**Kick-off: tabletop companion robot for aged care**

We place and look after communication equipment in care homes and private flats, and we build that equipment ourselves. Residents who live alone want something that answers when spoken to, turns to their face, makes video calls and records their life stories. We need a tabletop social companion robot: a head with a screen for a face that turns and nods on a base. We will build 50 a year.

**What it must do**
- Show a face and callers in a picture at least 120 mm wide and 70 mm high.
- Turn 80° each way at 120°/s. Nod 15° down and 30° up from upright at 90°/s, so that it can follow both seated and standing people.
- See, hear and speak well enough for a call across a table.

**Where it stands**
- On a bedside table, in dry rooms. With the head moving, nothing may reach outside a circle of 300 mm about the turning axis, or above 350 mm.
- One carer carries it in one hand: 3 kg at most.

**How it is treated**
- Residents lean on it. A hand pressing down on top of the head with 50 N, wherever the head points, must neither tip nor break it.
- Residents explore it with their fingers. Gaps between moving parts stay under 4 mm or over 12 mm throughout the travel, the rule we take from EN 71-1.
- If power fails, the head must not drop.

**What it must fit**
- Our 12 V, 7 A adapters with a 5.5 x 2.5 mm plug. Draw is 40 W at most in normal running.
- Our software's single-board computer: 85 x 56 mm, M2.5 holes on 58 x 49 mm.

**Look and upkeep**
- It should look like something from a living room. No screw heads on the face or on the front of the base.
- Our technicians must reach the screen, the boards and both drives with hex keys and a small screwdriver, without breaking a glued joint.

The designer's answer:

**What the brief turns into**

Three load cases size the robot.

- **The leaning hand.** 50 N pushes the head onto its lower stop and then tries to tip the base.
- **The moving head.** I estimate 0.69 kg with its screen and drive. That is light work for a small servo.
- **Power loss.** The head must stay put without a brake, so it has to be nearly balanced.

**Choices that fix the layout**

| Question | Chosen | Rejected, and why |
|---|---|---|
| Screen | 7 inch, 154 x 86 mm active | 5 inch: about 110 mm wide, under the 120 asked. 10 inch: head about 126 mm to each side and 97 ahead, so it sweeps 159 mm against 150 |
| Nod axis | In the lower head, close under its centre of mass | Hinge at the chin, 52 mm lower: 6.8 N x 52 mm x sin 30° = 0.18 N m, more than the 0.1 N m or so that a servo's gears resist |
| Nod axis, fore and aft | 38 mm ahead of the turning axis | Straight above the neck: on the lower stop the chin's rear edge would swing into the 50 mm neck |
| Turning drive | Servo beside a hollow post, with 1:1 gears | Servo under the post: its output blocks the way for five leads |

The head is 186 mm wide over its veneer and 130 deep. Nodded down, its upper corners sweep a radius of 130 mm. The highest point comes at about 17° up: 192.5 + 120.5 = 313 mm.

**Keeping it on its feet**

With the head on its lower stop, a hand on the crown, over the seam 28 mm behind the face, stands 82 mm out from the turning axis. On the middle of the brow's edge it stands 103 mm out, and on an upper corner 130. Feet under the shells would reach only 65.5 mm to each side, and a hand on the brow's edge would lift them at about 32 N at full turn.

The floor plate therefore runs out beyond the shells as a black octagonal plinth. The lines between its eight feet lie 100 mm from the turning axis all round. The weight acts at least 89 mm inside them and a hand on an upper corner 30 mm outside, so the feet lift at 23.2 N x 89 / 30 = about 69 N.

The plate is 3 mm steel, about 0.83 kg. In aluminium it would be 0.54 kg lighter, and about 18 N of the 19 N margin would go. The grilles' slots leave 39 mm of plate at each end to carry a foot: 73 N, 30 mm out, bends it with about 37 MPa, which steel takes easily.

**Turning**

A hollow aluminium post runs in two 30 x 42 x 7 bearings, 27 mm apart between centres. A hand on an upper corner, 130 mm out, gives 6.5 N m, or about 240 N on each bearing. Bearings of this size are rated near 3 kN static. The upper shoulder in the arch carries the head. A lock nut clamps inner rings, spacer and gear hub, all metal, so the joint does not creep loose.

- **Needed:** the head's inertia is about 0.004 kg m². Reaching 120°/s in 0.1 s takes 0.08 N m.
- **Available:** 0.8 N m rated x 0.95 = 0.76 N m.

Both gears have 36 teeth of module 1.5 and are 10 mm wide. At stall a tooth carries 2.4 / 0.027 = 89 N, about 20 MPa at its root, which nylon takes. Nylon swells and the servo floats on its screws, so both gears are hobbed 0.3 mm deeper than standard. That costs about 0.9° of play at the head.

A peg in the gear meets lugs on the retaining ring at 85°.

**Nodding**

The same servo type sits in the head and drives one cheek of the yoke directly. A pin in an 8 x 16 x 5 bearing carries the other side.

- **Needed:** 0.1 N m for weight and about 0.04 for acceleration.
- **Available:** 0.8 N m.

The stop peg stands at 47 mm radius. Stall puts 2.4 / 0.047 = 51 N on it, and a hand on the brow about 70 N. A silicone sleeve softens the contact.

**Fingers**

The yoke's rear is a hood, round about the nod axis, and the head's slot clears it by 2 mm in every pose. A round keel in the head closes the yoke's front to the same 2 mm. On the lower stop the chin keeps 25 mm from the base and nearly 14 mm from the neck, where its rear edge is cut back 2 mm.

**Holding the screen**

The screen's bezel lies on a ledge in the head frame, and foam strips press it from behind. The plate that presses them also carries the whole head, so it stands 2 mm off the screen and has ribs up to 14 mm deep. I estimate that it bows 1.5 mm under the hand, which is still to be tested.

**Pieces and processes at 50 a year**

Fifty sets do not justify moulds, so the shells are printed and wood veneer covers their flat facets.

| Pieces | Material | Process, and what it asks |
|---|---|---|
| Base shells, head frame, rear head shell, grilles, rear panel, collar | PETG | Filament printing; walls about 2.5 mm, bevels on the base shells that rise without support |
| Arch, yoke, retaining ring, servo bracket, back plate, harness stand, clamps | PETG | Filament printing; bearing seats bored afterwards, threads in brass inserts |
| Face panel, chin strip | Maple veneer, 0.6 mm | Laser; chin strip bent hot |
| Other panels and strips | Oak veneer, 0.6 mm | Laser; top panels bent hot |
| Floor plate | Steel S235, 3 mm | Laser, drilled, edges rounded, powder coated black |
| Neck post, bearing spacer | Aluminium 6061-T6 | Turned; post also milled |
| Neck gear / pinion | Aluminium 6061-T6 / PA6 | Turned and hobbed |
| Pivot plate / pivot pin | Aluminium 6061-T6 / stainless 303 | Laser and milled / turned |
| Main and microphone boards | FR4 | Board assembly |
| Pads, gaskets | Foam | Laser |

Servos, bearings, screen, camera, speakers, switch, jack and fasteners are bought.

**Power and leads**

The 5 V loads take 2.1 A at the inlet. With the servos held to rated torque the total is 3.3 A, or 40 W. With both stalled it is 5.7 A, inside the adapter's 7 A.

Five leads pass the post's 22 mm bore and are clamped at both ends, with slack between. The video lead goes down first, by its micro plug, since a full HDMI plug, 20 x 10 mm, measures 21.4 across its rounded corners and would barely pass. Each speaker sits on a grille that stands on the floor plate, so no lead runs to a shell.

**Assembly and service**

1. Fit boards and harness stand to the floor plate.
2. Build post, bearings, gear and servo into the arch, and screw it down. Add collar and yoke.
3. Thread and clamp the leads. Fit the speakers, then close the shells round the rear panel with eight screws from below.
4. Clip the pivot plate's pin into the yoke's bearing. Build the face with screen and nod drive, slide it into the yoke from the front, and screw it through the cheeks.
5. Plug in the leads and close the rear head shell with four screws.

Service runs the same way backwards. Once the main board is out, slots in the floor plate let a driver reach the turning servo's screws.

**Check against the brief**

- **Picture:** met for a face, 135 mm wide and 82 high through the tapered window. Missed for a caller's rectangular picture: at 120 mm wide the round ends leave it 45 mm high. The window needs squarer ends, unless the buyer agrees to cut corners, which is still to be asked.
- **Travel:** met; hard stops at 85° each way, 16° down and 31° up.
- **Speeds:** to be tested; torque is ample.
- **300 mm circle, 350 mm height:** met by the robot itself, 260 and 313 mm; the plinth's corners reach 115 mm from the turning axis. Not shown for the adapter's plug, which has about 35 mm behind the jack: measure it, and fit an angled one if it is longer.
- **Mass:** estimated at 2.4 to 2.6 kg against 3; to be weighed. A 4 mm floor plate would add 0.28 kg and leave little of that margin. A grip for one hand is not drawn yet and must be added.
- **50 N hand, tipping:** met; the feet lift at about 69 N with the hand on an upper corner of the nodded head, the furthest out it can press. On the middle of the crown it stands inside the feet.
- **50 N hand, strength:** to be tested, the back plate first.
- **Gaps:** met through the travel, 2 mm, or 13 mm and more; a push that squashed the stop's pad flat would still leave about 12.4 mm between chin and neck, where a chin not cut back would leave 11.5. The slot under the chin stays open, though, and the cut makes it 2 mm wider, so fingers and dust can reach the back plate and the microphone's wires. A wall from the chin's rear edge up to the back plate, and one along each side of the slot, must close it off; the model still lacks them.
- **Power loss:** to be tested. The head stays, or creeps onto its padded stop, since its 0.1 N m is about all that the gears resist. If it creeps, it needs a balance weight or a friction washer on the pivot pin.
- **12 V adapter, computer:** met; the 5.5 x 2.5 mm jack carries 8 A against 5.7 A, and the standoffs stand on 58 x 49 mm.
- **40 W:** to be tested; 3.3 A x 12 V = 39.6 W leaves almost no margin. Above 40 W, the controller must hold the servos lower.
- **Hidden screws:** met; the base is screwed from below, the head from behind.
- **Living-room look:** oak and maple veneer, for the buyer to judge.
- **Service access:** met; hex keys, and a screwdriver for camera, microphone and speakers.
- **Calls across a table:** to be tested, echo included.

design.py (build123d, millimetres) builds the pieces and their assembly, and ends with product, the parts list, where each made piece names the folder of its shop programs. Its other words: bodies: what moves as one, the first standing still; joins: how the copies of a body hold; joints: a tree, each at 0 in the pose drawn; couples: gears, screws, belts and cables; cables: drawn only; order: each copy with the way it comes from, and how far; show: about six seconds of the product at work; yearly: how many are made in a year; spec: the ratings, loads, sizes and flows of such a product; drives: what moves each axis; tools: tool points with their payload. Part 1 of 3:

FILE: design.py
"""A tabletop companion robot: a screen-faced head that pans and tilts on a faceted base."""

from functools import cache
from math import acos, asin, atan2, cos, degrees, hypot, pi, radians, sin, tan

from build123d import *


# ---------------------------------------------------------------- axes
PAN, TILT = -16.5, 27.5
PAN_LIMIT, TILT_DOWN, TILT_UP = 80, 15, 30  # the controller's limits
PAN_OVERRUN, TILT_OVERRUN = 5, 1  # the hard stops stand this far beyond them
# The tilt axis lies close under the head's centre of mass: the head is nearly balanced, and a nod leaves the chin 25 above the base.
TILT_AHEAD, TILT_Z = 38, 192.5  # ahead of the pan axis, and above the table
PIVOT_Y, PIVOT_Z = 41, -26  # the tilt axis in the head, from the middle of the face

# ---------------------------------------------------------------- walls, fits and fasteners
WALL, VENEER = 2.5, 0.6
PLAY, LEAD_IN = 0.3, 0.5  # clearance of printed pieces, and the chamfer on seats
INSERT_D, INSERT_L, INSERT_HOLE, INSERT_BOSS = 4, 5.7, 7, 9  # M3 heat-set insert
M3, M3_CLEAR, M3_HEAD_ROOM, M3_SINK = 3, 3.4, 6.5, 6.8  # ISO 273 and ISO 10642
DOWEL_D, DOWEL_L, PEG_D, PEG_L, STOP_L = 4, 14, 3, 12, 12  # ISO 2338
PRESS, METAL_PRESS, SEAT_PRESS = 0.03, 0.02, 0.08  # dowel holes in PETG and in aluminium, and bearing seats, are this much under size
PILOT_D, PILOT_L = 4, 3  # printed pegs and tenons that locate a piece before it is screwed
PUSH_FIT = 0.01  # journals are this much under their bearings, which are loaded from one side of the inner ring only
FOAM, FOAM_GAP = 3, 2  # pads as cut and as squeezed

# ---------------------------------------------------------------- base
BASE_Y = 6  # its middle lies behind the pan axis
BASE_TOP, BASE_HALF, CROWN_HALF = 106, 74, 46
NOSE, TOE, KNEE, KNEE_R = 107, 87, 68, 28  # from the middle
BAND = (36, 56)  # the upright black band
BEVEL = 18  # the sides' outline lies this far inside the crown's
SEAM_EDGE, PANEL_GAP = 0.4, 1.6
INSET_HALF, INSET_TOP = 38, 43
FLOOR_Z, FLOOR_T = 3, 3
FLOOR_TOP = FLOOR_Z + FLOOR_T
FLOOR_R = 106  # the floor plate is an octagon about the pan axis; it runs out beyond the shells, so that a hand on the head cannot tip the base
FLOOR_VENTS, FLOOR_VENT, FLOOR_VENT_PITCH, FLOOR_VENT_X = 6, (30, 4), 8, 16  # under the computer
SERVICE_SLOTS, DRIVER_HOLE = (-14, 0, 34), 7  # a hex driver reaches the pan servo through the floor, and the boards through the deck
FOOT_D, FOOT_R = 10, 100  # the lines between the feet lie this far from the pan axis
LEDGE_Y, LEDGE_H, LUG_X, LUG_Y = 73, 7, 52, 50  # what the shells stand on the floor plate with
SHELL_SCREWS = [(56.5, -56.5), (56.5, 56.5), (12, BASE_Y - 77.5), (12, BASE_Y + 77.5)]
SHELL_DOWELS = [(BASE_Y - 87.5, 72), (BASE_Y + 87.5, 72)]  # front, rear
DOWEL_ROOM, DOWEL_SLOT = (DOWEL_D + 0.2, DOWEL_L / 2 + 1), 1  # their holes in the left shell; the rear one is this much longer than wide
REAR_VENT_X, REAR_VENT_Z, REAR_VENT_W = (8, 40), (17, 22, 27), 2.5
REAR_Y, REAR_Z = BASE_Y + NOSE - WALL - 0.2, sum(BAND) / 2  # outer face of the rear panel
REAR_PANEL, REAR_WINDOW = (78, 21, 2), (72, 16)
SWITCH_X, SWITCH_BODY, SWITCH_DEPTH = 20, (19, 12.7, 11), 17
JACK_X, JACK_D, JACK_DEPTH, JACK_NUT_T = -20, 8, 13, 4  # 5.5 x 2.5 socket, M8 x 1

# ---------------------------------------------------------------- speakers
SPEAKER, SPEAKER_Z, SPEAKER_CONE = (70, 30, 15), 23, (58, 22)  # enclosed, 3 W
SPEAKER_EARS, SPEAKER_EAR_T, SPEAKER_BOSS, SPEAKER_PILOT = 88, 3, (8, 6.4), 2.5
GRILLE_T, GRILLE_LAP, GRILLE_FOOT = 2, 2.5, (10, 10, 9)
GRILLE_SLOTS, GRILLE_SLOT, GRILLE_PITCH = 13, (19, 1.6), 4
SIDE_WALL = 2.6  # thirteen layers
GRILLE_X = BASE_HALF - SIDE_WALL
SPEAKER_X = GRILLE_X - GRILLE_T - FOAM_GAP
SPEAKER_SEAT = GRILLE_X - GRILLE_T - SPEAKER_BOSS[1]
GRILLE_HALF = INSET_HALF + GRILLE_LAP

# ---------------------------------------------------------------- boards in the base
PCB_T, BOARD_R, PCB_HOLE, STANDOFF_D, STANDOFF_H = 1.6, 2, 2.7, 4.2, 8  # M2.5
PCB_Z = FLOOR_Z + STANDOFF_H
COMPUTER, COMPUTER_AT = (85, 56), (6, -38)
COMPUTER_HOLES = [(x, y) for x in (-39, 19) for y in (-24.5, 24.5)]  # Raspberry Pi pattern, 58 x 49
COMPUTER_HDMI, COMPUTER_USB, COMPUTER_HEADER = (-16.5, -29, 3.3), (45.5, 19, 13.5), (-10, 24.5, 10)  # mouths
HEADER, HEADER_PITCH, HEADER_GRIP = (51, 5, 8.4), 2.54, 5  # 40 pins
HEADER_KEY = (-HEADER_PITCH / 2, HEADER_PITCH / 2)  # pin 20 is clipped and its way in the plug blanked: the plug fits one way only
MAIN_BOARD, MAIN_BOARD_Y, MAIN_BOARD_HOLES = (74, 56), 50, (67, 49)
MAIN_SOCKETS = {  # on the main board, from its middle
    "inlet": (-22.5, 21), "computer power": (30, -1), "computer signals": (21.5, -22), "pan servo": (31, 12.5),
    "tilt servo": (-16, -18.5), "microphone": (-3.5, -21.5), "screen power": (8, -21.5),
    "left speaker": (-32, -13), "right speaker": (32, -13)}

# ---------------------------------------------------------------- servos
SERVO, SERVO_AXIS_X = (40, 20), 10  # standard size; the shaft stands 10 from one end
SERVO_BOTTOM, SERVO_TOP, SERVO_NOSE = -27.5, 9.5, 12.5  # from the ears' seating face
SERVO_EARS, SERVO_HOLES, SERVO_SOCKET_Z = (54, 2.5), (48, 10), -19
SPLINE_D, SPLINE_TEETH, SPLINE_TOP = 5.9, 25, 16.5  # 25T
HORN_D, HORN_T, HORN_FACE, HORN_PCD = 20, 2.5, 18, 14
HORN_SEAT_D, HORN_GRIP = HORN_D + 0.1, 5.4  # its seat in the pinion, and what its screws pass through

# ---------------------------------------------------------------- pan stage
MODULE, TEETH, PRESSURE_ANGLE, GEAR_W = 1.5, 36, 20, 10
HOB_SINK = 0.3  # both gears are hobbed this much deeper, which frees flanks and tips alike: nylon swells and the servo floats on its screws
GEAR_CENTRES = MODULE * TEETH
PAN_BEARING, BEARING_GAP = (30, 42, 7), 20  # 6806
PAN_RINGS = (33.6, 38.8)  # the diameters between which its shields lie
DECK_Z, DECK_T, BARREL_D = 94, 6, 52
UPPER_BEARING_Z = DECK_Z - PAN_BEARING[2]
LOWER_BEARING_Z = UPPER_BEARING_Z - BEARING_GAP - PAN_BEARING[2]
SPACER_D, SPACER_BORE, SPACER_EDGE = 34, PAN_BEARING[0] + 0.1, 0.3
HUB_D, HUB_L, HUB_NOSE = 37, 8, 1  # the neck gear's hub; its nose bears on the inner ring alone
GEAR_Z = LOWER_BEARING_Z - HUB_L - GEAR_W
PAN_SERVO_Z = GEAR_Z + HORN_GRIP + HORN_FACE
LEG_X, LEG_Y, LEG, LEG_PILOT_Y = 44, (-2, 60), (10, 12), 52
DECK_NOSE, DECK_R, BEAM_H, WEB_T = (20, 28), 8, 10, 4  # the deck's front corners, the beam over the legs, the barrel's webs
RING_T, RING_BORE, RING_PCD, STOP_LUG = 3, 39, 53, (4, 35, 5.5)  # lugs: height, degrees, width
RING_PILOT_ANGLES = (200, 340)  # the ring goes on one way round only
PAN_STOP_R, PAN_STOP_DEPTH = 21, 8
NUT_D, NUT_T, NUT_PITCH = 45, 7, 1.5  # KM6
KEY, KEY_SEAT_DEPTH, KEYWAY_TO = (4, 4, 8), 2.2, 17.2  # DIN 6885 B, shallow for the hollow post
KEY_Z, KEY_SEAT_L = GEAR_Z + GEAR_W / 2, KEY[2] + KEY[0]

# ---------------------------------------------------------------- neck
COLLAR_Z, COLLAR_D, COLLAR_WEB = (108, 131), (62.5, 50), 3
POST_BORE, POST_D, POST_HOLE, POST_END, POST_THREAD = 22, 33, 37, GEAR_Z - NUT_T - 1, 10
FLANGE_D, FLANGE_T, FLANGE_PCD, FLANGE_PEG_DEPTH = 44, 8, 37, 4
FLANGE_FLATS = 41  # the post is held by them while the lock nut is tightened
FLANGE_TOP = COLLAR_Z[1] - COLLAR_WEB
SPIGOT_D, SPIGOT_H = 26, 6
YOKE_GRIP, FLARE_Z, FLARE, YOKE_FLOOR = 8, 133, 40, 148
ARM_X, ARM_T, ARM_R, ARM_FLANKS = 26.4, 8, 13, (-43, 200)  # flanks: where they meet the eye, in degrees back from straight down
# Hood and keel are round about the tilt axis, so their gaps stay the same in every pose. Between chin and yoke the head is open below.
# Gaps that a finger can reach stay under 4 or over 12, as EN 71-1 asks of toys.
HOOD_R, HOOD_ANGLE, KEEL_R, GUARD_GAP = 81, 121, 26, 2
THROAT, THROAT_ANGLE, THROAT_T = [(-26.5, 130), (-19, 140)], 17, 3  # the yoke's front wall leaves a finger's room to the chin
TILT_BEARING, TILT_RINGS, TILT_SHOULDER_D = (8, 16, 5), (10.6, 13.4), 13.5  # 688
TILT_STOP_R, TILT_STOP_DEPTH, BUFFER = 47, 5, (6.6, 6)  # the buffer as stretched over its peg
STOP_POCKET, STOP_ROOM, ACCESS_D = 5.5, 1, 8  # the peg's pocket in the yoke, its room, and the holes for the pivot plate's screws

# ---------------------------------------------------------------- head: x across, y back from the face, z up
FACE = dict(half=86.5, top=85.5, bottom=-72.5, side=(-43, 44), corner=(15, 20), flat=30)
RIM = dict(half=92.5, top=89.5, bottom=-78.5, side=(-45, 43), corner=(19, 26), flat=30)
BACK = dict(half=74.5, top=60, bottom=-42, side=(-22, 45), corner=(4, 4), flat=20)
BLEND = dict(half=90.5, top=88.2, bottom=-76.5, side=(-44.3, 43.3), corner=(17.7, 24), flat=30)  # halfway round the edge from face to rim
BLEND_Y, RIM_Y, SEAM_Y, HEAD_DEPTH = 3.4, 6.5, 28, 130
BACK_FLAT, BACK_SLOPE, BACK_R = (-7, 27), 0.6, 20
WINDOW_CENTRES, WINDOW_R, WINDOW_TOP, WINDOW_DEPTH, WINDOW_TAPER = (30, 1.5), 39.5, 48, 6, 2
STRIP_W, CHIN_ANGLE, PANEL_Y, PANEL_MARGIN = 19.5, 36, 29.5, 0.5
CAMERA_Z, CAMERA_HOLE = 69.5, 9
MIC_AT, MIC_PINHOLE, MIC_ROSE = (-37, -57), 0.7, (1.5, 6)  # a pinhole, and a ring of them round it
LIP_H, LIP_IN, LIP_GAP = 2.5, 5, 24  # the frame's lip that locates the rear shell, and its gaps for a driver at the tilt axis
HEAD_SCREWS, HEAD_BOSS, HEAD_GRIP = [(s * x, z) for x, z in ((40, 76), (61, -64)) for s in (-1, 1)], 12, 5
WELL, WELL_MOUTH = 60, 10  # the screws' wells in the rear shell, from the seam
NECK_SLOT_HALF, NECK_SLOT_TOP, NECK_SLOT_R = ARM_X + ARM_T + GUARD_GAP, -13, 4  # the yoke's hood fills its rear
SCREEN, SCREEN_Z, SCREEN_RIB, SCREEN_RIB_Y = (165, 100, 6), 1.5, 2, 11  # 7 inch, 1024 x 600
CONTROLLER, CONTROLLER_Z, SCREEN_HDMI_X, SCREEN_USB_X, SOCKET_Y = (90, 32), 28, 21, -10, 21
BEZEL_OPENING, BEZEL_Z, BEZEL_T = (155, 87), 5, 0.3  # the screen's steel bezel round its glass
SCREEN_LEDGE, GLASS_GAP = (4, 3), 0.6  # the bezel lies on a ledge, and the window's lip stops short of it
SCREEN_PAD, SCREEN_PAD_X = (SCREEN_LEDGE[0], 90), (SCREEN[0] - SCREEN_LEDGE[0]) / 2  # straight behind the ledge
PLATE_Y = WINDOW_DEPTH + SCREEN[2] + FOAM_GAP
PLATE, PLATE_PAD = (SCREEN[0] + PLAY, SCREEN[1] + PLAY, 3), (54, 60, 7)
GUIDE_X, GUIDE_Y = 78, PLATE_Y + 2.5  # the ends of the rib round the screen rise to locate the back plate
PLATE_WINDOW, PLATE_WINDOW_AT, PAD_BELOW = (32, 36, 6), (44, -20), 3
RIB_W, RIB_X, RIB_Z = 6, 67, (-45, 7)  # ribs from the pad to the screws
RIB_DEPTH, RIB_ROOM = 14, 0.5  # the upper rib, and its room round the bracket's foot; the lower one stays a finger clear of the yoke
PLATE_SCREWS = [(s * x, z) for x, z in ((60, 57), (72, -54)) for s in (-1, 1)]
PLATE_CLEAR = 3.6  # their holes, ISO 273 coarse, since they lie far apart on two prints
CAMERA_BOARD, CAMERA_HOLES, CAMERA_Y, LENS_D, LENS_ROOM = 32, 28, 17, 14, 1
CAMERA_WAY = CAMERA_BOARD + 1  # the gap in the frame's lip that the camera passes
SMALL_BOSS, SMALL_PILOT, SMALL_CLEAR, SMALL_DEPTH = 5.5, 1.9, 2.4, 5.5  # for 2.2 tapping screws
MIC_BOARD, MIC_HOLES, MIC_PORT_UP, MIC_Y, MIC_SOCKET = (30, 17), 23, 3, 7, (0, -4.5)
MIC_GASKET, MIC_GASKET_GAP, SOUND_HOLE = (8, 4, 2), 1.4, 0.5

# ---------------------------------------------------------------- tilt stage, in the head
BRACKET_Y = PLATE_Y + PLATE_PAD[2]
BRACKET_HALF, BRACKET_FOOT_T, BRACKET_FOOT_TOP = 18, 5, 6
BRACKET_SCREWS = [(x, z) for x in (-12.5, 12.5) for z in (-45, 1)]
BRACKET_END, BRACKET_HIGH, SHELF_Z, SHELF_Y = PIVOT_Y + 40, 27, PIVOT_Z + 21, (52, 74)
BRACKET_R, PLUG_NOTCH, KEEL_WELL = 5, 10, 25  # its corners, the notch for the servo's plug, the screws' wells
TENON_H, TENON_Z, TENON_EDGE = 8, PIVOT_Z + 14, 1.5  # bracket and pivot plate each have a tenon in the back plate
TILT_SERVO_X = ARM_X + ARM_T - HORN_GRIP - HORN_FACE
CHEEK_T, CHEEK_SCREWS = 6, [(PIVOT_Y + 35, PIVOT_Z), (PIVOT_Y + 16, PIVOT_Z + 15.5)]  # the pivot plate
CHEEK_MARGIN, CHEEK_R = 7, 6  # beyond its screws and its peg, and its corners
CHEEK_X = -BRACKET_HALF - CHEEK_T
PIN_SPIGOT, PIN_COLLAR_D, PIN_END, PIN_TAP, PIN_EDGE = 2.5, 10.5, 1.5, 7, 0.4
PIN_D, PIN_POCKET = TILT_BEARING[0] - PUSH_FIT, (8.05, 3)
PIN_FLOAT = 0.5  # the horn locates the head sideways, so the pin may slide this far each way
PIN_COLLAR = CHEEK_X + ARM_X + ARM_T - TILT_BEARING[2] - PIN_FLOAT
CLIP, CLIP_GROOVE_W = (6, 12, 0.7), 0.8  # DIN 6799 6

# ---------------------------------------------------------------- harness
LEAD_D, LEAD_PINCH, LEAD_PITCH, LEAD_Y = 3, 0.2, 3.8, 3  # five leads side by side through the neck
LEAD_X = {name: (k - 2) * LEAD_PITCH for k, name in enumerate(("tilt servo", "microphone", "screen power", "camera", "video"))}
WIRE_D = 0.8  # each of the microphone's five: 28 AWG, which both JST SH and JST PH contacts take
CLAMP, CLAMP_SCREWS, CLAMP_Z, CLAMP_Y = (36, 8, 4), 27, 28, 68  # its height in the base, its place in the head
STAND_X, STAND_T, STAND_TENON = (-17, 11.5), 8, 10  # the right leg leaves the video plug its way to the computer

# ---------------------------------------------------------------- places
X, Y, Z = Vector(1, 0, 0), Vector(0, 1, 0), Vector(0, 0, 1)
UP, DOWN = (Align.CENTER, Align.CENTER, Align.MIN), (Align.CENTER, Align.CENTER, Align.MAX)
CUT = Mode.SUBTRACT


def facing(point, way, x=None):
    """A place at the point with its z along the way."""
    return Plane(origin=point, x_dir=x, z_dir=way).location


def polar(r, angle):
    return r * cos(radians(angle)), r * sin(radians(angle))


def square_on(pcd):
    """Four points on a pitch circle, between the axes."""
    return [polar(pcd / 2, 45 + 90 * k) for k in range(4)]


def octagon(r):
    """The corners of an octagon whose sides lie that far from its middle."""
    return [polar(r / cos(pi / 8), 22.5 + 45 * k) for k in range(8)]


def grid(w, h):
    return [(i * w / 2, j * h / 2) for i in (-1, 1) for j in (-1, 1)]


def across(y):
    """The plane parallel to the face at that depth; its normal points forward."""
    return Plane.XZ.offset(-y)


NECK = Rot(0, 0, PAN)
HEAD_ON_NECK = Pos(0, -TILT_AHEAD, TILT_Z) * Rot(-TILT, 0, 0) * Pos(0, -PIVOT_Y, -PIVOT_Z)
HEAD = NECK * HEAD_ON_NECK
SIDES = [Rot(0, 0, 0), Rot(0, 0, 180)]  # right, left
PINION = Pos(0, GEAR_CENTRES, GEAR_Z) * Rot(0, 0, 180 / TEETH - PAN)
PAN_SERVO = facing((0, GEAR_CENTRES, PAN_SERVO_Z), -Z, X)
PAN_OUTPUT = PINION * facing((0, 0, PAN_SERVO_Z - GEAR_Z), -Z, X)
TILT_SERVO = facing((TILT_SERVO_X, PIVOT_Y, PIVOT_Z), X, Y)  # in the head
TILT_OUTPUT = facing((TILT_SERVO_X, -TILT_AHEAD, TILT_Z), X, -Y)  # on the neck
IDLER = facing((-ARM_X - ARM_T, -TILT_AHEAD, TILT_Z), X)  # on the neck
PIVOT_PIN = facing((CHEEK_X + PIN_SPIGOT, PIVOT_Y, PIVOT_Z), -X, Y)  # in the head
COMPUTER_PLACE = Pos(*COMPUTER_AT, PCB_Z) * Rot(0, 0, 180)
MAIN_PLACE = Pos(0, MAIN_BOARD_Y, PCB_Z)
REAR_PLACE = facing((0, REAR_Y, REAR_Z), Y, X)
SPEAKER_PLACE = facing((SPEAKER_X, 0, SPEAKER_Z), X, Y)
GRILLE_PLACE = SPEAKER_PLACE * Pos(0, 0, FOAM_GAP)
CAMERA_PLACE = facing((0, CAMERA_Y, CAMERA_Z), Y, -X)
MIC_PLACE = facing((MIC_AT[0], MIC_Y, MIC_AT[1] - MIC_PORT_UP), Y, -X)
BASE_CLAMP = facing((0, LEAD_Y, CLAMP_Z), -Y, X)
HEAD_CLAMP = Pos(0, CLAMP_Y, SHELF_Z)
TAPER = atan2(RIM["half"] - BACK["half"], HEAD_DEPTH - SEAM_Y)

SERVO_MIDDLE = SERVO[0] / 2 - SERVO_AXIS_X
SERVO_SEATS = [Pos(SERVO_MIDDLE + x, y) for x, y in grid(*SERVO_HOLES)]
HORN_SEATS = [Pos(x, y, HORN_FACE + HORN_GRIP) for x, y in square_on(HORN_PCD)]
CLAMP_SEATS = [Pos(s * CLAMP_SCREWS / 2, 0) for s in (-1, 1)]
SHELL_SEATS = {s: [facing((s * x, y, FLOOR_TOP), -Z) for x, y in SHELL_SCREWS] for s in (1, -1)}
DOWEL_SEATS = {s: [facing((0, y, z), -s * X) for y, z in SHELL_DOWELS] for s in (1, -1)}
LEG_SEATS = [facing((s * LEG_X, y, FLOOR_TOP), -Z) for s in (-1, 1) for y in LEG_Y]
LEG_PILOTS = [facing((s * LEG_X, LEG_PILOT_Y, FLOOR_TOP), -Z) for s in (-1, 1)]
STAND_SEATS = [facing((x, LEAD_Y + STAND_T / 2, FLOOR_TOP), -Z) for x in STAND_X]
GRILLE_SEATS = [facing((GRILLE_X - GRILLE_T - GRILLE_FOOT[0] / 2, s * SPEAKER_EARS / 2, FLOOR_TOP), -Z) for s in (-1, 1)]
RING_PILOTS = [polar(RING_PCD / 2, angle) for angle in RING_PILOT_ANGLES]
RING_SEATS = [facing((x, y, LOWER_BEARING_Z), -Z) for x, y in square_on(RING_PCD)]
YOKE_SEATS = [Pos(x, y, COLLAR_Z[1] + YOKE_GRIP) for x, y in square_on(FLANGE_PCD)]
SPEAKER_SEATS = [facing((SPEAKER_SEAT, s * SPEAKER_EARS / 2, SPEAKER_Z), -X) for s in (-1, 1)]
BOARD_SEATS = [COMPUTER_PLACE * Pos(x, y) for x, y in COMPUTER_HOLES] + [MAIN_PLACE * Pos(x, y) for x, y in grid(*MAIN_BOARD_HOLES)]
BOARD_SCREWS = [seat for seat in BOARD_SEATS if hypot(seat.position.X, seat.position.Y) > BARREL_D / 2]  # under the neck the computer only rests
HEAD_SEATS = [facing((x, SEAM_Y, z), Y) for x, z in HEAD_SCREWS]
PLATE_SEATS = [facing((x, PLATE_Y, z), Y) for x, z in PLATE_SCREWS]
BRACKET_SEATS = [facing((x, BRACKET_Y, z), Y) for x, z in BRACKET_SCREWS]
CHEEK_SEATS = [facing((-BRACKET_HALF, y, z), -X) for y, z in CHEEK_SCREWS]
CAMERA_SEATS = [CAMERA_PLACE * Pos(x, y) for x, y in grid(CAMERA_HOLES, CAMERA_HOLES)]
MIC_SEATS = [MIC_PLACE * Pos(s * MIC_HOLES / 2, 0) for s in (-1, 1)]
FLANGE_PEG = Pos(0, FLANGE_PCD / 2, FLANGE_TOP - FLANGE_PEG_DEPTH)
FEET = [Pos(x, y, FLOOR_Z) for x, y in octagon(FOOT_R)]


def on(place, seats):
    return [place * seat for seat in seats]


def raised(seats, by):
    return [seat * Pos(0, 0, by) for seat in seats]


# ---------------------------------------------------------------- features and outlines
def block(x, y, z, mode=Mode.ADD):
    """A box between two values on each axis."""
    with Locations((min(x), min(y), min(z))):
        Box(abs(x[1] - x[0]), abs(y[1] - y[0]), abs(z[1] - z[0]), align=Align.MIN, mode=mode)


def boss(seats, d, depth, mode=Mode.ADD):
    """A round boss under each seat."""
    with Locations(*seats):
        Cylinder(d / 2, depth, align=DOWN, mode=mode)


def bore(seats, d, depth, lead_in=0):
    """A hole down from each seat."""
    boss(seats, d, depth, CUT)
    if lead_in:
        with Locations(*seats):
            Cone(d / 2, d / 2 + lead_in, lead_in, align=DOWN, mode=CUT)


def pilots(seats):
    """A chamfered peg on each seat."""
    with Locations(*seats):
        Cylinder(PILOT_D / 2, PILOT_L - LEAD_IN, align=UP)
    with Locations(*raised(seats, PILOT_L - LEAD_IN)):
        Cone(PILOT_D / 2, PILOT_D / 2 - LEAD_IN, LEAD_IN, align=UP)


def mortise(seat, width, height, depth):
    """A pocket with a lead-in, down from the seat."""
    with Locations(seat):
        Box(width, height, depth, align=DOWN, mode=CUT)
    with BuildSketch(Plane(seat), mode=Mode.PRIVATE) as mouth:
        Rectangle(width + 2 * LEAD_IN, height + 2 * LEAD_IN)
    extrude(mouth.sketch, -LEAD_IN, taper=45, mode=CUT)


def countersink(seats, depth):
    bore(seats, M3_CLEAR, depth, (M3_SINK - M3_CLEAR) / 2)


def lead_grooves(place):
    """V grooves across a clamping face, which pinch the leads."""
    with Locations(*[place * Pos(x, 0) * Rot(0, 45, 0) for x in LEAD_X.values()]):
        Box(LEAD_D - LEAD_PINCH, 4 * CLAMP[1], LEAD_D - LEAD_PINCH, mode=CUT)


def half_section(points):
    """The section of a round piece, from (radius, z) points."""
    with BuildSketch(Plane.XZ, mode=Mode.PRIVATE) as section:
        Polygon(*points, align=None)
    return section.sketch


def ring_section(bore_d, outer_d, length, edge):
    a, b = bore_d / 2, outer_d / 2
    return half_section([(a + edge, 0), (b - edge, 0), (b, edge), (b, length - edge), (b - edge, length),
                         (a + edge, length), (a, length - edge), (a, edge)])


def crown_arc(run, rise, corner_r):
    """Radius and half angle of the arc that rises over a corner's centre and runs into the corner."""
    radius = (run**2 + rise**2 - corner_r**2) / (2 * (rise - corner_r))
    return radius, asin(run / (radius - corner_r))


def chin_arc(half, top, bottom, side, corner, flat):
    return crown_arc(half - corner[0] - flat, side[0] - bottom, corner[0])


def head_outline(half, top, bottom, side, corner, flat, inset=0):
    """An arched top, straight sides and a flat chin that curves up to them."""
    (z0, z1), (r0, r1) = side, corner
    chin_r, chin_angle = chin_arc(half, top, bottom, side, corner, flat)
    top_angle = crown_arc(half - r1, top - z1, r1)[1]
    temple = (half - r1 + (r1 - inset) * sin(top_angle), z1 + (r1 - inset) * cos(top_angle))
    jaw = (half - r0 + (r0 - inset) * sin(chin_angle), z0 - (r0 - inset) * cos(chin_angle))
    with BuildSketch(mode=Mode.PRIVATE) as outline:
        with BuildLine():
            RadiusArc((flat, bottom + inset), jaw, inset - chin_r)
            RadiusArc(jaw, (half - inset, z0), inset - r0)
            Line((half - inset, z0), (half - inset, z1))
            RadiusArc((half - inset, z1), temple, inset - r1)
            mirror(about=Plane.YZ)
            ThreePointArc(temple, (0, top - inset), (-temple[0], temple[1]))
            Line((-flat, bottom + inset), (flat, bottom + inset))
        make_face()
    return outline.sketch


def window_outline(inset=0):
    (x, z), r = WINDOW_CENTRES, WINDOW_R - inset
    angle = crown_arc(x, WINDOW_TOP - z, WINDOW_R)[1]
    brow = (x + r * sin(angle), z + r * cos(angle))
    with BuildSketch(mode=Mode.PRIVATE) as outline:
        with BuildLine():
            ThreePointArc((x, z - r), (x + r, z), brow)
            mirror(about=Plane.YZ)
            ThreePointArc(brow, (0, WINDOW_TOP - inset), (-brow[0], brow[1]))
            Line((-x, z - r), (x, z - r))
        make_face()
    return outline.sketch


def back_profile(inset=0, reach=100):
    """The head from the side: a flat back between two facets."""
    y, shift = HEAD_DEPTH - inset, inset * tan(atan2(BACK_SLOPE, 1) / 2)
    low, high = BACK_FLAT[0] + shift, BACK_FLAT[1] - shift
    with BuildSketch(mode=Mode.PRIVATE) as profile:
        Polygon((0, low - reach), (y - BACK_SLOPE * reach, low - reach), (y, low), (y, high),
                (y - BACK_SLOPE * reach, high + reach), (0, high + reach), align=None)
        fillet(profile.vertices().group_by(Axis.X)[-1], BACK_R - inset)
    return profile.sketch


UNDERCUT = atan2(NOSE - TOE, BAND[0] - FLOOR_Z)  # from upright
BROW = atan2(NOSE - KNEE, BASE_TOP - BAND[1])  # from upright


def base_profile(inset):
    """The base from the side: undercut, band, slope and a rounded knee at each end."""
    end = [(TOE - inset / cos(UNDERCUT), FLOOR_Z), (NOSE - inset, BAND[0] + inset * tan(UNDERCUT / 2)),
           (NOSE - inset, BAND[1] - inset * tan(BROW / 2)), (KNEE - inset * tan(pi / 4 - BROW / 2), BASE_TOP - inset)]
    with BuildSketch(mode=Mode.PRIVATE) as profile:
        Polygon(*[(BASE_Y + y, z) for y, z in end], *[(BASE_Y - y, z) for y, z in end[::-1]], align=None)
        fillet(profile.vertices().group_by(Axis.Y)[-1], KNEE_R - inset)
    return profile.sketch


def floor_outline(grow=0):
    with BuildSketch(mode=Mode.PRIVATE) as outline:
        Polygon(*octagon(FLOOR_R + grow), align=None)
    return outline.sketch


def gear_outline():
    """Involute teeth with full tips and deepened roots; one stands on +x."""
    pitch_r, backlash = MODULE * TEETH / 2, 2 * HOB_SINK * tan(radians(PRESSURE_ANGLE))
    base_r, root_r, tip_r = pitch_r * cos(radians(PRESSURE_ANGLE)), pitch_r - 1.25 * MODULE - HOB_SINK, pitch_r + MODULE

    def involute(r):
        return tan(acos(base_r / r)) - acos(base_r / r)

    radii = [base_r + (tip_r - base_r) * (k / 4) ** 1.5 for k in range(5)]
    flank = [(r, degrees((pi * MODULE / 2 - backlash) / (2 * pitch_r) + involute(pitch_r) - involute(r))) for r in radii]
    foot, step = flank[0][1] + 0.3, 360 / TEETH
    with BuildSketch(mode=Mode.PRIVATE) as outline:
        with BuildLine():
            for at in (k * step for k in range(TEETH)):
                for s in (-1, 1):
                    Line(polar(root_r, at + s * foot), polar(base_r, at + s * flank[0][1]))
                    Spline(*[polar(r, at + s * a) for r, a in flank])
                RadiusArc(polar(tip_r, at - flank[-1][1]), polar(tip_r, at + flank[-1][1]), -tip_r)
                RadiusArc(polar(root_r, at + foot), polar(root_r, at + step - foot), -root_r)
        make_face()
    return outline.sketch


def spline_outline():
    with BuildSketch(mode=Mode.PRIVATE) as outline:
        Polygon(*[polar(SPLINE_D / 2 - 0.25 * (k % 2), 180 * k / SPLINE_TEETH) for k in range(2 * SPLINE_TEETH)], align=None)
    return outline.sketch


# ---------------------------------------------------------------- base: shells and panels
@cache
def base_shell():
    """The right half, without its dowel holes."""
    slope = BEVEL / (BASE_HALF - CROWN_HALF)
    bevel_wall = WALL * hypot(1, slope)
    inside = ((-1, WALL), (CROWN_HALF - (bevel_wall - WALL) / slope, WALL), (GRILLE_X, BEVEL - WALL * slope + bevel_wall))
    outside = ((0, SEAM_EDGE), (SEAM_EDGE, 0), (CROWN_HALF, 0), (BASE_HALF, BEVEL))
    ledge, panel_w, panel_h, panel_t = (FLOOR_TOP, FLOOR_TOP + LEDGE_H), *REAR_PANEL
    with BuildPart() as room:
        loft([Plane.YZ.offset(x) * base_profile(inset) for x, inset in inside], ruled=True)
        for s in (-1, 1):
            block((-1, BASE_HALF), (BASE_Y + s * LEDGE_Y, BASE_Y + s * NOSE), ledge, CUT)
            block((LUG_X, BASE_HALF), (s * LUG_Y, s * NOSE), ledge, CUT)
        boss(raised(DOWEL_SEATS[1], 1), INSERT_BOSS, BASE_HALF, CUT)
        # the frame that the rear panel slides into
        block((-1, BASE_HALF), (REAR_Y - panel_t - WALL, REAR_Y + 1), (REAR_Z - panel_h / 2 - WALL, REAR_Z + panel_h / 2 + WALL), CUT)
    with BuildPart() as shell:
        loft([Plane.YZ.offset(x) * base_profile(inset) for x, inset in outside], ruled=True)
        add(room.part, mode=CUT)
        extrude(Plane.XY.offset(FLOOR_Z) * floor_outline(PLAY), FLOOR_T, dir=Z, mode=CUT)
        block((GRILLE_X, BASE_HALF), (-INSET_HALF, INSET_HALF), (0, INSET_TOP), CUT)
        bore([Pos(0, 0, BASE_TOP)], POST_HOLE, 2 * WALL)
        with Locations(REAR_PLACE):
            Box(*REAR_WINDOW, 12, mode=CUT)
        with Locations(REAR_PLACE * Pos(0, 0, -panel_t / 2)):
            Box(panel_w + 2 * PLAY, panel_h + 2 * PLAY, panel_t + 0.4, mode=CUT)
        with BuildSketch(across(BASE_Y + NOSE)):
            with Locations(*[(sum(REAR_VENT_X) / 2, z) for z in REAR_VENT_Z]):
                SlotOverall(REAR_VENT_X[1] - REAR_VENT_X[0], REAR_VENT_W)
        extrude(amount=NOSE - TOE, mode=CUT)
        bore(SHELL_SEATS[1], INSERT_D, LEDGE_H)
    return shell.part


def make_right_shell():
    with BuildPart() as shell:
        add(base_shell())
        bore(DOWEL_SEATS[1], DOWEL_D - PRESS, DOWEL_L / 2, LEAD_IN)
    return shell.part


def make_left_shell():
    """The front dowel locates it; the rear one lies in a slot, which sets the height and takes up the prints' difference in length."""
    width, depth = DOWEL_ROOM
    with BuildPart() as shell:
        add(base_shell().mirror(Plane.YZ))
        bore(DOWEL_SEATS[-1][:1], width, depth, LEAD_IN)
        for grow, deep, taper in ((0, depth, 0), (2 * LEAD_IN, LEAD_IN, 45)):  # the slot, and its lead-in
            with BuildSketch(Plane.YZ):
                with Locations(SHELL_DOWELS[1]):
                    SlotCenterToCenter(DOWEL_SLOT, width + grow)
            extrude(amount=-deep, taper=taper, mode=CUT)
    return shell.part


def make_right_top_panel():
    """Veneer over the crown, from the front band to the rear band."""
    inner = [(NOSE, BAND[1]), (KNEE, BASE_TOP)]
    outer = [(NOSE + VENEER * cos(BROW), BAND[1] + VENEER * sin(BROW)), (KNEE + VENEER * tan(pi / 4 - BROW / 2), BASE_TOP + VENEER)]
    points = [*outer, *[(-y, z) for y, z in outer[::-1]], *[(-y, z) for y, z in inner], *inner[::-1]]
    with BuildPart() as panel:
        with BuildSketch(Plane.YZ.offset(PANEL_GAP / 2)) as section:
            Polygon(*[(BASE_Y + y, z) for y, z in points], align=None)
            outer_knees, inner_knees = section.vertices().group_by(Axis.Y)[-1], section.vertices().group_by(Axis.Y)[-2]
            fillet(outer_knees, KNEE_R + VENEER)
            fillet([v for v in section.vertices() if any(v.distance(k) < 0.01 for k in inner_knees)], KNEE_R)
        extrude(amount=CROWN_HALF - PANEL_GAP / 2, dir=X)
        bore([Pos(0, 0, BASE_TOP + 1)], COLLAR_D[1], 2)
    return panel.part


def make_left_top_panel():
    with BuildPart() as panel:
        add(make_right_top_panel().mirror(Plane.YZ))
    return panel.part


def make_base_side_panel():
    with BuildPart() as panel:
        with BuildSketch():
            add(base_profile(BEVEL))
            Rectangle(2 * INSET_HALF, 2 * INSET_TOP, mode=CUT)
            Rectangle(4 * NOSE, 2 * (FLOOR_TOP + PLAY), mode=CUT)  # it ends above the floor plate
        extrude(amount=VENEER)
    return panel.part


def make_grille():
    """The dark inset: it stands on the floor plate and carries the speaker, so that no lead runs to a shell."""
    top, floor, (foot_d, foot_w, foot_h) = INSET_TOP + GRILLE_LAP - SPEAKER_Z, FLOOR_TOP - SPEAKER_Z, GRILLE_FOOT
    ears = [facing((s * SPEAKER_EARS / 2, 0, -SPEAKER_BOSS[1]), -Z) for s in (-1, 1)]
    with BuildPart() as grille:
        with BuildSketch():
            with Locations((0, top)):
                Rectangle(2 * GRILLE_HALF, top + SPEAKER_Z - FLOOR_Z, align=(Align.CENTER, Align.MAX))
            with Locations((0, floor)):
                Rectangle(SPEAKER_EARS + foot_w, -floor, align=(Align.CENTER, Align.MIN))
            SlotCenterToCenter(SPEAKER_EARS, foot_w)
            with GridLocations(GRILLE_PITCH, 0, GRILLE_SLOTS, 1):
                SlotOverall(*GRILLE_SLOT, rotation=90, mode=CUT)
        extrude(amount=GRILLE_T)
        for s in (-1, 1):
            block((s * (SPEAKER_EARS - foot_w) / 2, s * (SPEAKER_EARS + foot_w) / 2), (floor, floor + foot_h), (-foot_d, 0))
        boss(ears, *SPEAKER_BOSS)
        bore(ears, SPEAKER_PILOT, SPEAKER_BOSS[1] + 0.8)
        bore(on(GRILLE_PLACE.inverse(), GRILLE_SEATS), INSERT_D, INSERT_HOLE + 1)
    return grille.part


def make_speaker_gasket():
    with BuildPart() as gasket:
        with BuildSketch():
            RectangleRounded(*SPEAKER[:2], 3)
            RectangleRounded(*SPEAKER_CONE, 3, mode=CUT)
        extrude(amount=FOAM)
    return gasket.part


def make_rear_panel():
    with BuildPart() as panel:
        with BuildSketch():
            RectangleRounded(*REAR_PANEL[:2], 1)
            with Locations((SWITCH_X, 0)):
                Rectangle(SWITCH_BODY[0] + 0.2, SWITCH_BODY[1] + 0.2, mode=CUT)
            with Locations((JACK_X, 0)):
                Circle(JACK_D / 2 + 0.15, mode=CUT)
        extrude(amount=-REAR_PANEL[2])
    return panel.part


# ---------------------------------------------------------------- base: chassis
BOTH_GRILLE_SEATS = [side * seat for side in SIDES for seat in GRILLE_SEATS]
FLOOR_SCREW_SEATS = raised(SHELL_SEATS[1] + SHELL_SEATS[-1] + LEG_SEATS + STAND_SEATS + BOTH_GRILLE_SEATS, FLOOR_T)


def floor_blank():
    """The floor plate's outline with its vents, the slots that locate the grilles and the window for the stand's tenon."""
    with BuildSketch(mode=Mode.PRIVATE) as blank:
        add(floor_outline())
        fillet(blank.vertices(), 3)
        with GridLocations(2 * GRILLE_X - GRILLE_T, 0, 2, 1):
            Rectangle(GRILLE_T + 2 * PLAY, 2 * (GRILLE_HALF + PLAY), mode=CUT)
        with Locations((sum(STAND_X) / 2, LEAD_Y + STAND_T / 2)):
            Rectangle(STAND_TENON + 2 * PLAY, STAND_T + 2 * PLAY, mode=CUT)
        with Locations((FLOOR_VENT_X, COMPUTER_AT[1])):
            with GridLocations(FLOOR_VENT_PITCH, 0, FLOOR_VENTS, 1):
                SlotOverall(*FLOOR_VENT, rotation=90, mode=CUT)
        with Locations(*[(x, GEAR_CENTRES) for x in SERVICE_SLOTS]):
            SlotOverall(*FLOOR_VENT, rotation=90, mode=CUT)
    return blank.sketch


def make_floor_plate():
    with BuildPart() as plate:
        extrude(Plane.XY.offset(FLOOR_Z) * floor_blank(), FLOOR_T, dir=Z)
        countersink(FLOOR_SCREW_SEATS, FLOOR_T)
        bore(BOARD_SEATS, STANDOFF_D, STANDOFF_H)
        bore(raised(LEG_PILOTS, FLOOR_T), PILOT_D + PLAY, FLOOR_T)
    return plate.part


def make_arch():
    """Each pan bearing enters from its own end and meets a shoulder; the upper shoulder carries the head. The pan servo hangs beside them."""
    half, (front, rear), under = LEG_X + LEG[0] / 2, (LEG_Y[0] - LEG[1] / 2, LEG_Y[1] + LEG[1] / 2), DECK_Z - DECK_T
    window, (nose_x, nose_y) = (LEG_Y[0] + LEG[1] / 2, LEG_PILOT_Y - PILOT_D), DECK_NOSE
    ring_pilots = [facing((x, y, LOWER_BEARING_Z), -Z) for x, y in RING_PILOTS]
    with BuildPart() as arch:
        with BuildSketch(Plane.XY.offset(under)) as deck:
            Polygon((half, front), (half, rear), (-half, rear), (-half, front), (-nose_x, -nose_y), (nose_x, -nose_y), align=None)
            fillet(deck.vertices().group_by(Axis.Y)[0], DECK_R)
            with Locations((SERVO_MIDDLE, GEAR_CENTRES)):
                Rectangle(SERVO[0] + 2 * PLAY, SERVO[1] + 2 * PLAY, mode=CUT)
        extrude(amount=DECK_T)
        with BuildSketch(Plane.YZ.offset(half), Plane.YZ.offset(LEG[0] - half)):
            with Locations((front, FLOOR_TOP)):
                Rectangle(rear - front, under - FLOOR_TOP, align=Align.MIN)
            with Locations((sum(window) / 2, 0)):
                SlotOverall(2 * (under - BEAM_H), window[1] - window[0], rotation=90, mode=CUT)
        extrude(amount=-LEG[0])
        block((-LEG_X, LEG_X), (LEG_Y[0] - WEB_T / 2, LEG_Y[0] + WEB_T / 2), (under - BEARING_GAP, under))  # webs from barrel to legs
        boss([Pos(0, 0, under)], BARREL_D, under - LOWER_BEARING_Z)
        boss(RING_SEATS + ring_pilots, INSERT_BOSS, under - LOWER_BEARING_Z)
        pilots(LEG_PILOTS + ring_pilots)
        for s in (-1, 1):
            block((SERVO_MIDDLE + s * (SERVO[0] / 2 + PLAY), SERVO_MIDDLE + s * (SERVO_HOLES[0] + INSERT_BOSS) / 2),
                  (GEAR_CENTRES - SERVO[1] / 2, GEAR_CENTRES + SERVO[1] / 2), (PAN_SERVO_Z, under))
        bore([Pos(0, 0, DECK_Z)], RING_BORE, DECK_Z - LOWER_BEARING_Z)
        bore([Pos(0, 0, DECK_Z), facing((0, 0, LOWER_BEARING_Z), -Z)], PAN_BEARING[1] - SEAT_PRESS, PAN_BEARING[2], LEAD_IN)
        bore(raised(BOARD_SCREWS, DECK_Z - PCB_Z), DRIVER_HOLE, DECK_T)
        bore(LEG_SEATS + RING_SEATS + on(PAN_SERVO, SERVO_SEATS), INSERT_D, INSERT_HOLE + 1)
    return arch.part


def make_retaining_ring():
    """Holds the lower bearing's outer ring; its two lugs are the pan stops."""
    first = PAN_LIMIT + PAN_OVERRUN + degrees(asin(DOWEL_D / 2 / PAN_STOP_R))
    with BuildPart() as ring:
        with BuildSketch():
            Circle(BARREL_D / 2)
            with Locations(*square_on(RING_PCD)):
                Circle(INSERT_BOSS / 2)
                Circle(M3_CLEAR / 2, mode=CUT)
            with Locations(*RING_PILOTS):
                Circle(INSERT_BOSS / 2)
                Circle((PILOT_D + PLAY) / 2, mode=CUT)
            Circle(RING_BORE / 2, mode=CUT)
        extrude(amount=-RING_T)
        for start in (first - 90, -first - STOP_LUG[1] - 90):
            with BuildSketch(Plane.XZ.rotated((0, 0, start))):
                with Locations((RING_BORE / 2, -RING_T)):
                    Rectangle(STOP_LUG[2], STOP_LUG[0], align=(Align.MIN, Align.MAX))
            revolve(axis=Axis.Z, revolution_arc=STOP_LUG[1])
    return ring.part


def make_harness_stand():
    """A frame under the neck that the leads are clamped to; a tenon locates it in the floor plate."""
    (left, right), middle, under, sill = STAND_X, sum(STAND_X) / 2, CLAMP_Z - CLAMP[1] / 2, FLOOR_TOP + WALL
    with BuildPart() as stand:
        with BuildSketch(across(LEAD_Y)) as outline:
            with Locations((middle, FLOOR_TOP)):
                Rectangle(right - left + STAND_T, under + CLAMP[1] - FLOOR_TOP, align=(Align.CENTER, Align.MIN))
                Rectangle(STAND_TENON, PILOT_L, align=(Align.CENTER, Align.MAX))
            chamfer(outline.vertices().group_by(Axis.Y)[0], 2 * LEAD_IN)
            with Locations((0, CLAMP_Z)):
                Rectangle(*CLAMP[:2])
            with Locations((middle, (sill + under) / 2)):
                RectangleRounded(right - left - STAND_T, under - sill, 3, mode=CUT)
        extrude(amount=-STAND_T)
        lead_grooves(BASE_CLAMP)
        bore(on(BASE_CLAMP, CLAMP_SEATS) + STAND_SEATS, INSERT_D, STAND_T)
    return stand.part


def make_cable_clamp():
    with BuildPart() as clamp:
        with BuildSketch():
            RectangleRounded(*CLAMP[:2], 2)
        extrude(amount=CLAMP[2])
        lead_grooves(Pos())
        bore(raised(CLAMP_SEATS, CLAMP[2]), M3_CLEAR, CLAMP[2])
    return clamp.part


def make_main_board():
    with BuildPart() as board:
        with BuildSketch():
            RectangleRounded(*MAIN_BOARD, BOARD_R)
            with Locations(*grid(*MAIN_BOARD_HOLES)):
                Circle(PCB_HOLE / 2, mode=CUT)
        extrude(amount=PCB_T)
    return board.part


# ---------------------------------------------------------------- neck
def post_profile():
    """(radius, z) along the outside of the neck post, from its lower end up."""
    journal, shoulder, flange, top = (PAN_BEARING[0] - PUSH_FIT) / 2, UPPER_BEARING_Z + PAN_BEARING[2], FLANGE_TOP - FLANGE_T, FLANGE_TOP + SPIGOT_H
    return [(journal - 1, POST_END), (journal, POST_END + 1), (journal, shoulder), (POST_D / 2, shoulder), (POST_D / 2, flange),
            (FLANGE_D / 2 - LEAD_IN, flange), (FLANGE_D / 2, flange + LEAD_IN), (FLANGE_D / 2, FLANGE_TOP - LEAD_IN),
            (FLANGE_D / 2 - LEAD_IN, FLANGE_TOP), (SPIGOT_D / 2, FLANGE_TOP), (SPIGOT_D / 2, top - LEAD_IN), (SPIGOT_D / 2 - LEAD_IN, top)]


def make_neck_post():
    r, top = POST_BORE / 2, FLANGE_TOP + SPIGOT_H
    with BuildPart() as post:
        revolve(half_section([*post_profile(), (r + LEAD_IN, top), (r, top - LEAD_IN), (r, POST_END + LEAD_IN), (r + LEAD_IN, POST_END)]), Axis.Z)
        bore([Pos(x, y, FLANGE_TOP) for x, y in square_on(FLANGE_PCD)], M3, FLANGE_T)
        bore([FLANGE_PEG * Pos(0, 0, FLANGE_PEG_DEPTH)], PEG_D - METAL_PRESS, FLANGE_PEG_DEPTH)
        for s in (-1, 1):
            block((s * FLANGE_FLATS / 2, s * FLANGE_D), (-FLANGE_D, FLANGE_D), (FLANGE_TOP - FLANGE_T, FLANGE_TOP), CUT)
        with BuildSketch(Plane.YZ.offset(PAN_BEARING[0] / 2)):
            with Locations((0, KEY_Z)):
                SlotOverall(KEY_SEAT_L, KEY[0], rotation=90)
        extrude(amount=-KEY_SEAT_DEPTH, mode=CUT)
    return post.part


def make_bearing_spacer():
    with BuildPart() as spacer:
        revolve(ring_section(SPACER_BORE, SPACER_D, BEARING_GAP, SPACER_EDGE), Axis.Z)
    return spacer.part


def make_neck_gear():
    """Of metal, since the lock nut clamps the bearings' inner rings through it."""
    length = GEAR_W + HUB_L
    with BuildPart() as gear:
        extrude(gear_outline(), GEAR_W, dir=Z)
        boss([Pos(0, 0, length - HUB_NOSE)], HUB_D, HUB_L - HUB_NOSE)
        boss([Pos(0, 0, length)], SPACER_D, HUB_NOSE)
        bore([Pos(0, 0, length)], SPACER_BORE, length, SPACER_EDGE)
        block((0, KEYWAY_TO), (-KEY[0] / 2, KEY[0] / 2), (0, length), CUT)
        bore([Pos(0, -PAN_STOP_R, GEAR_W)], DOWEL_D - METAL_PRESS, PAN_STOP_DEPTH)
    return gear.part


def make_pinion():
    with BuildPart() as pinion:
        extrude(gear_outline(), GEAR_W, dir=Z)
        bore([Pos(0, 0, GEAR_W)], HORN_SEAT_D, GEAR_W - HORN_GRIP, LEAD_IN)
        bore([Pos(0, 0, GEAR_W)], M3_HEAD_ROOM, GEAR_W)
        bore([Pos(x, y, HORN_GRIP) for x, y in square_on(HORN_PCD)], M3_CLEAR, HORN_GRIP)
    return pinion.part


def make_collar():
    (z0, z1), (r0, r1) = COLLAR_Z, (COLLAR_D[0] / 2, COLLAR_D[1] / 2)
    under_web, hole = r1 - WALL + (r0 - r1) * COLLAR_WEB / (z1 - z0), SPIGOT_D / 2 + PLAY / 2
    with BuildPart() as collar:
        revolve(half_section([(r0 - WALL, z0), (r0, z0), (r1, z1), (hole, z1), (hole, FLANGE_TOP + LEAD_IN),
                              (hole + LEAD_IN, FLANGE_TOP), (under_web, FLANGE_TOP)]), Axis.Z)
        bore(YOKE_SEATS, M3_CLEAR, YOKE_GRIP + COLLAR_WEB)
        bore(raised([FLANGE_PEG], PEG_L), PEG_D + PLAY, PEG_L - FLANGE_PEG_DEPTH)
    return collar.part

def make_yoke():
    """A round neck that flares into a hood. The horn is screwed to one cheek; the idler bearing and the stop peg's pocket lie in the other."""
    half, foot, neck_r, axis = ARM_X + ARM_T, COLLAR_Z[1], COLLAR_D[1] / 2, Vector(-TILT_AHEAD, TILT_Z)
    slack = degrees(STOP_ROOM / TILT_STOP_R)
    up_stop, down_stop = slack - TILT_UP - TILT_OVERRUN, TILT_DOWN + TILT_OVERRUN - slack

    def about(r, angle):
        return axis + Vector(*polar(r, angle - 90))

    knee, brim, back = about(KEEL_R, THROAT_ANGLE), about(HOOD_R, HOOD_ANGLE), Vector(THROAT_T, 0)
    with BuildPart() as room:
        with BuildSketch(Plane.YZ):
            Polygon(Vector(THROAT[1]) + back, (HOOD_R, THROAT[1][1]), (HOOD_R, TILT_Z + HOOD_R), (axis.X, TILT_Z + HOOD_R), axis, knee + back, align=None)
            with Locations((0, YOKE_FLOOR)):
                Rectangle(2 * HOOD_R, YOKE_FLOOR, align=(Align.CENTER, Align.MAX), mode=CUT)
            with Locations(axis):
                Circle(HOOD_R - WALL, mode=Mode.INTERSECT)
                Circle(KEEL_R + GUARD_GAP)
        extrude(amount=ARM_X, both=True)
    with BuildPart() as yoke:
        with BuildSketch(Plane.YZ):
            Polygon(*THROAT[::-1], (HOOD_R, THROAT[0][1]), (HOOD_R, brim.Y), brim, *[about(ARM_R, angle) for angle in ARM_FLANKS[::-1]], knee, align=None)
            with Locations(axis):
                Circle(HOOD_R, mode=Mode.INTERSECT)
                Circle(ARM_R)
        extrude(amount=half, both=True)
        revolve(half_section([(0, foot), (neck_r, foot), (neck_r, FLARE_Z), (neck_r + FLARE, FLARE_Z + FLARE),
                              (neck_r + FLARE, TILT_Z + HOOD_R), (0, TILT_Z + HOOD_R)]), Axis.Z, mode=Mode.INTERSECT)
        revolve(half_section([(0, foot), (neck_r, foot), (neck_r, YOKE_FLOOR), (0, YOKE_FLOOR)]), Axis.Z, 180)
        add(room.part, mode=CUT)
        with BuildSketch(Plane.YZ.offset(ARM_X)):  # the horn slides into this pocket from the front
            for angle in (180, 270 - TILT):
                SlotCenterPoint(about(ARM_R, angle), axis, HORN_D + PLAY)
        extrude(amount=ARM_T - HORN_GRIP, dir=X, mode=CUT)
        with BuildSketch(Plane.YZ.offset(-ARM_X)):  # the ends of this pocket are the tilt stops
            with BuildLine(mode=Mode.PRIVATE):
                track = CenterArc(axis, TILT_STOP_R, up_stop, down_stop - up_stop)
            SlotArc(track, BUFFER[0] + 2 * STOP_ROOM)
        extrude(amount=STOP_POCKET, dir=-X, mode=CUT)
        bore(on(HEAD_ON_NECK, raised(CHEEK_SEATS, half - BRACKET_HALF)), ACCESS_D, ARM_T)
        bore(on(TILT_OUTPUT, HORN_SEATS), M3_CLEAR, ARM_T)
        bore([TILT_OUTPUT * Pos(0, 0, HORN_FACE + HORN_GRIP)], M3_HEAD_ROOM, ARM_T)
        bore([IDLER * Rot(180, 0, 0)], TILT_BEARING[1] - SEAT_PRESS, TILT_BEARING[2], LEAD_IN)
        bore([IDLER * Rot(180, 0, 0)], TILT_SHOULDER_D, ARM_T)
        bore([Pos(0, 0, YOKE_FLOOR)], POST_BORE, YOKE_FLOOR - foot, 2)
        bore([facing((0, 0, foot), -Z)], SPIGOT_D + PLAY, SPIGOT_H - COLLAR_WEB + PLAY, LEAD_IN)
        with Locations((0, 0, FLANGE_TOP + SPIGOT_H + PLAY)):
            Cone((SPIGOT_D + PLAY) / 2, POST_BORE / 2, 2.5, align=UP, mode=CUT)
        bore(raised(YOKE_SEATS, YOKE_FLOOR - foot - YOKE_GRIP), M3_HEAD_ROOM, YOKE_FLOOR - foot - YOKE_GRIP)
        bore(YOKE_SEATS, M3_CLEAR, YOKE_GRIP)
        bore(raised([FLANGE_PEG], PEG_L + 1), PEG_D + PLAY, PEG_L)
    return yoke.part


# ---------------------------------------------------------------- head: shells and panels
def make_head_frame():
    inside, (screen_w, screen_h, _) = VENEER + WALL, SCREEN
    lip_root, lip_tip = WALL + 0.4, WALL + 1.4
    with BuildPart() as room:
        sections = ((inside, FACE, 1.2), (RIM_Y + 1.2, RIM, WALL), (SEAM_Y - 5, RIM, WALL), (SEAM_Y - 2, RIM, LIP_IN), (SEAM_Y + 2 * LIP_H, RIM, LIP_IN))
        loft([across(y) * head_outline(**outline, inset=inset) for y, outline, inset in sections], ruled=True)
        boss(HEAD_SEATS, HEAD_BOSS, SEAM_Y, CUT)
        boss(PLATE_SEATS, INSERT_BOSS, PLATE_Y, CUT)
        boss(CAMERA_SEATS, SMALL_BOSS, CAMERA_Y, CUT)
        boss(MIC_SEATS, SMALL_BOSS, MIC_Y, CUT)
        boss([facing((MIC_AT[0], MIC_Y - MIC_GASKET_GAP, MIC_AT[1]), Y)], MIC_GASKET[0], MIC_Y, CUT)
        with BuildSketch(across(GUIDE_Y)):  # the rib round the screen, high at its ends
            with Locations((0, SCREEN_Z)):
                Rectangle(screen_w + 2 * (PLAY + SCREEN_RIB), screen_h + 2 * (PLAY + SCREEN_RIB))
                Rectangle(2 * GUIDE_X, 2 * screen_h, mode=CUT)
                Rectangle(screen_w + 2 * PLAY, screen_h + 2 * PLAY, mode=CUT)
        extrude(amount=GUIDE_Y, mode=CUT)
        for y, opening in ((SCREEN_RIB_Y, (-PLAY, -PLAY)), (WINDOW_DEPTH, SCREEN_LEDGE)):  # the rest of it, and the ledge for the bezel
            with BuildSketch(across(y)):
                with Locations((0, SCREEN_Z)):
                    Rectangle(screen_w + 2 * (PLAY + SCREEN_RIB), screen_h + 2 * (PLAY + SCREEN_RIB))
                    Rectangle(screen_w - 2 * opening[0], screen_h - 2 * opening[1], mode=CUT)
            extrude(amount=y, mode=CUT)
        extrude(across(WINDOW_DEPTH - GLASS_GAP) * window_outline(-WALL), WINDOW_DEPTH, dir=-Y, mode=CUT)  # the window's lip
    with BuildPart() as frame:
        loft([across(y) * head_outline(**outline) for y, outline in ((VENEER, FACE), (BLEND_Y, BLEND), (RIM_Y, RIM))])
        extrude(across(RIM_Y) * head_outline(**RIM), SEAM_Y - RIM_Y, dir=Y)
        loft([across(y) * head_outline(**RIM, inset=inset) for y, inset in ((SEAM_Y, lip_root), (SEAM_Y + LIP_H, lip_tip))], ruled=True)
        bore(raised(HEAD_SEATS, LIP_H), HEAD_BOSS + 4, LIP_H)
        # before the neck the chin ends with its veneer, which leaves a finger's room even with the stop's buffer squashed flat
        block((-NECK_SLOT_HALF, NECK_SLOT_HALF), (RIM_Y + STRIP_W, SEAM_Y + LIP_H), (RIM["bottom"] - 1, 0), CUT)
        block((-CAMERA_WAY / 2, CAMERA_WAY / 2), (SEAM_Y, SEAM_Y + LIP_H), (0, RIM["top"]), CUT)
        block((-RIM["half"], RIM["half"]), (SEAM_Y, SEAM_Y + LIP_H), (PIVOT_Z - LIP_GAP / 2, PIVOT_Z + LIP_GAP / 2), CUT)
        add(room.part, mode=CUT)
        mortise(facing((0, GUIDE_Y, SCREEN_Z), Y, X), screen_w + 2 * PLAY, screen_h + 2 * PLAY, GUIDE_Y - PLATE_Y)
        with Locations(CAMERA_PLACE):  # the camera passes the lip here
            Box(CAMERA_WAY, CAMERA_WAY, SEAM_Y, align=UP, mode=CUT)
        loft([across(y) * window_outline(inset) for y, inset in ((VENEER, 0), (WINDOW_DEPTH, WINDOW_TAPER))], ruled=True, mode=CUT)
        bore([facing((0, VENEER, CAMERA_Z), -Y)], CAMERA_HOLE - 2, WALL, 1)
        bore([facing((0, inside, CAMERA_Z), Y)], LENS_D + LENS_ROOM, LENS_ROOM)
        bore([facing((MIC_AT[0], 0, MIC_AT[1]), -Y)], MIC_GASKET[1], MIC_Y)
        bore(HEAD_SEATS + PLATE_SEATS, INSERT_D, INSERT_HOLE + 1)
        bore(CAMERA_SEATS + MIC_SEATS, SMALL_PILOT, SMALL_DEPTH)
    return frame.part


def rear_body(inset):
    with BuildPart(mode=Mode.PRIVATE) as body:
        loft([across(y) * head_outline(**outline, inset=inset) for y, outline in ((SEAM_Y, RIM), (HEAD_DEPTH, BACK))], ruled=True)
        extrude(Plane.YZ * back_profile(inset), 2 * RIM["half"], both=True, mode=Mode.INTERSECT)
    return body.part
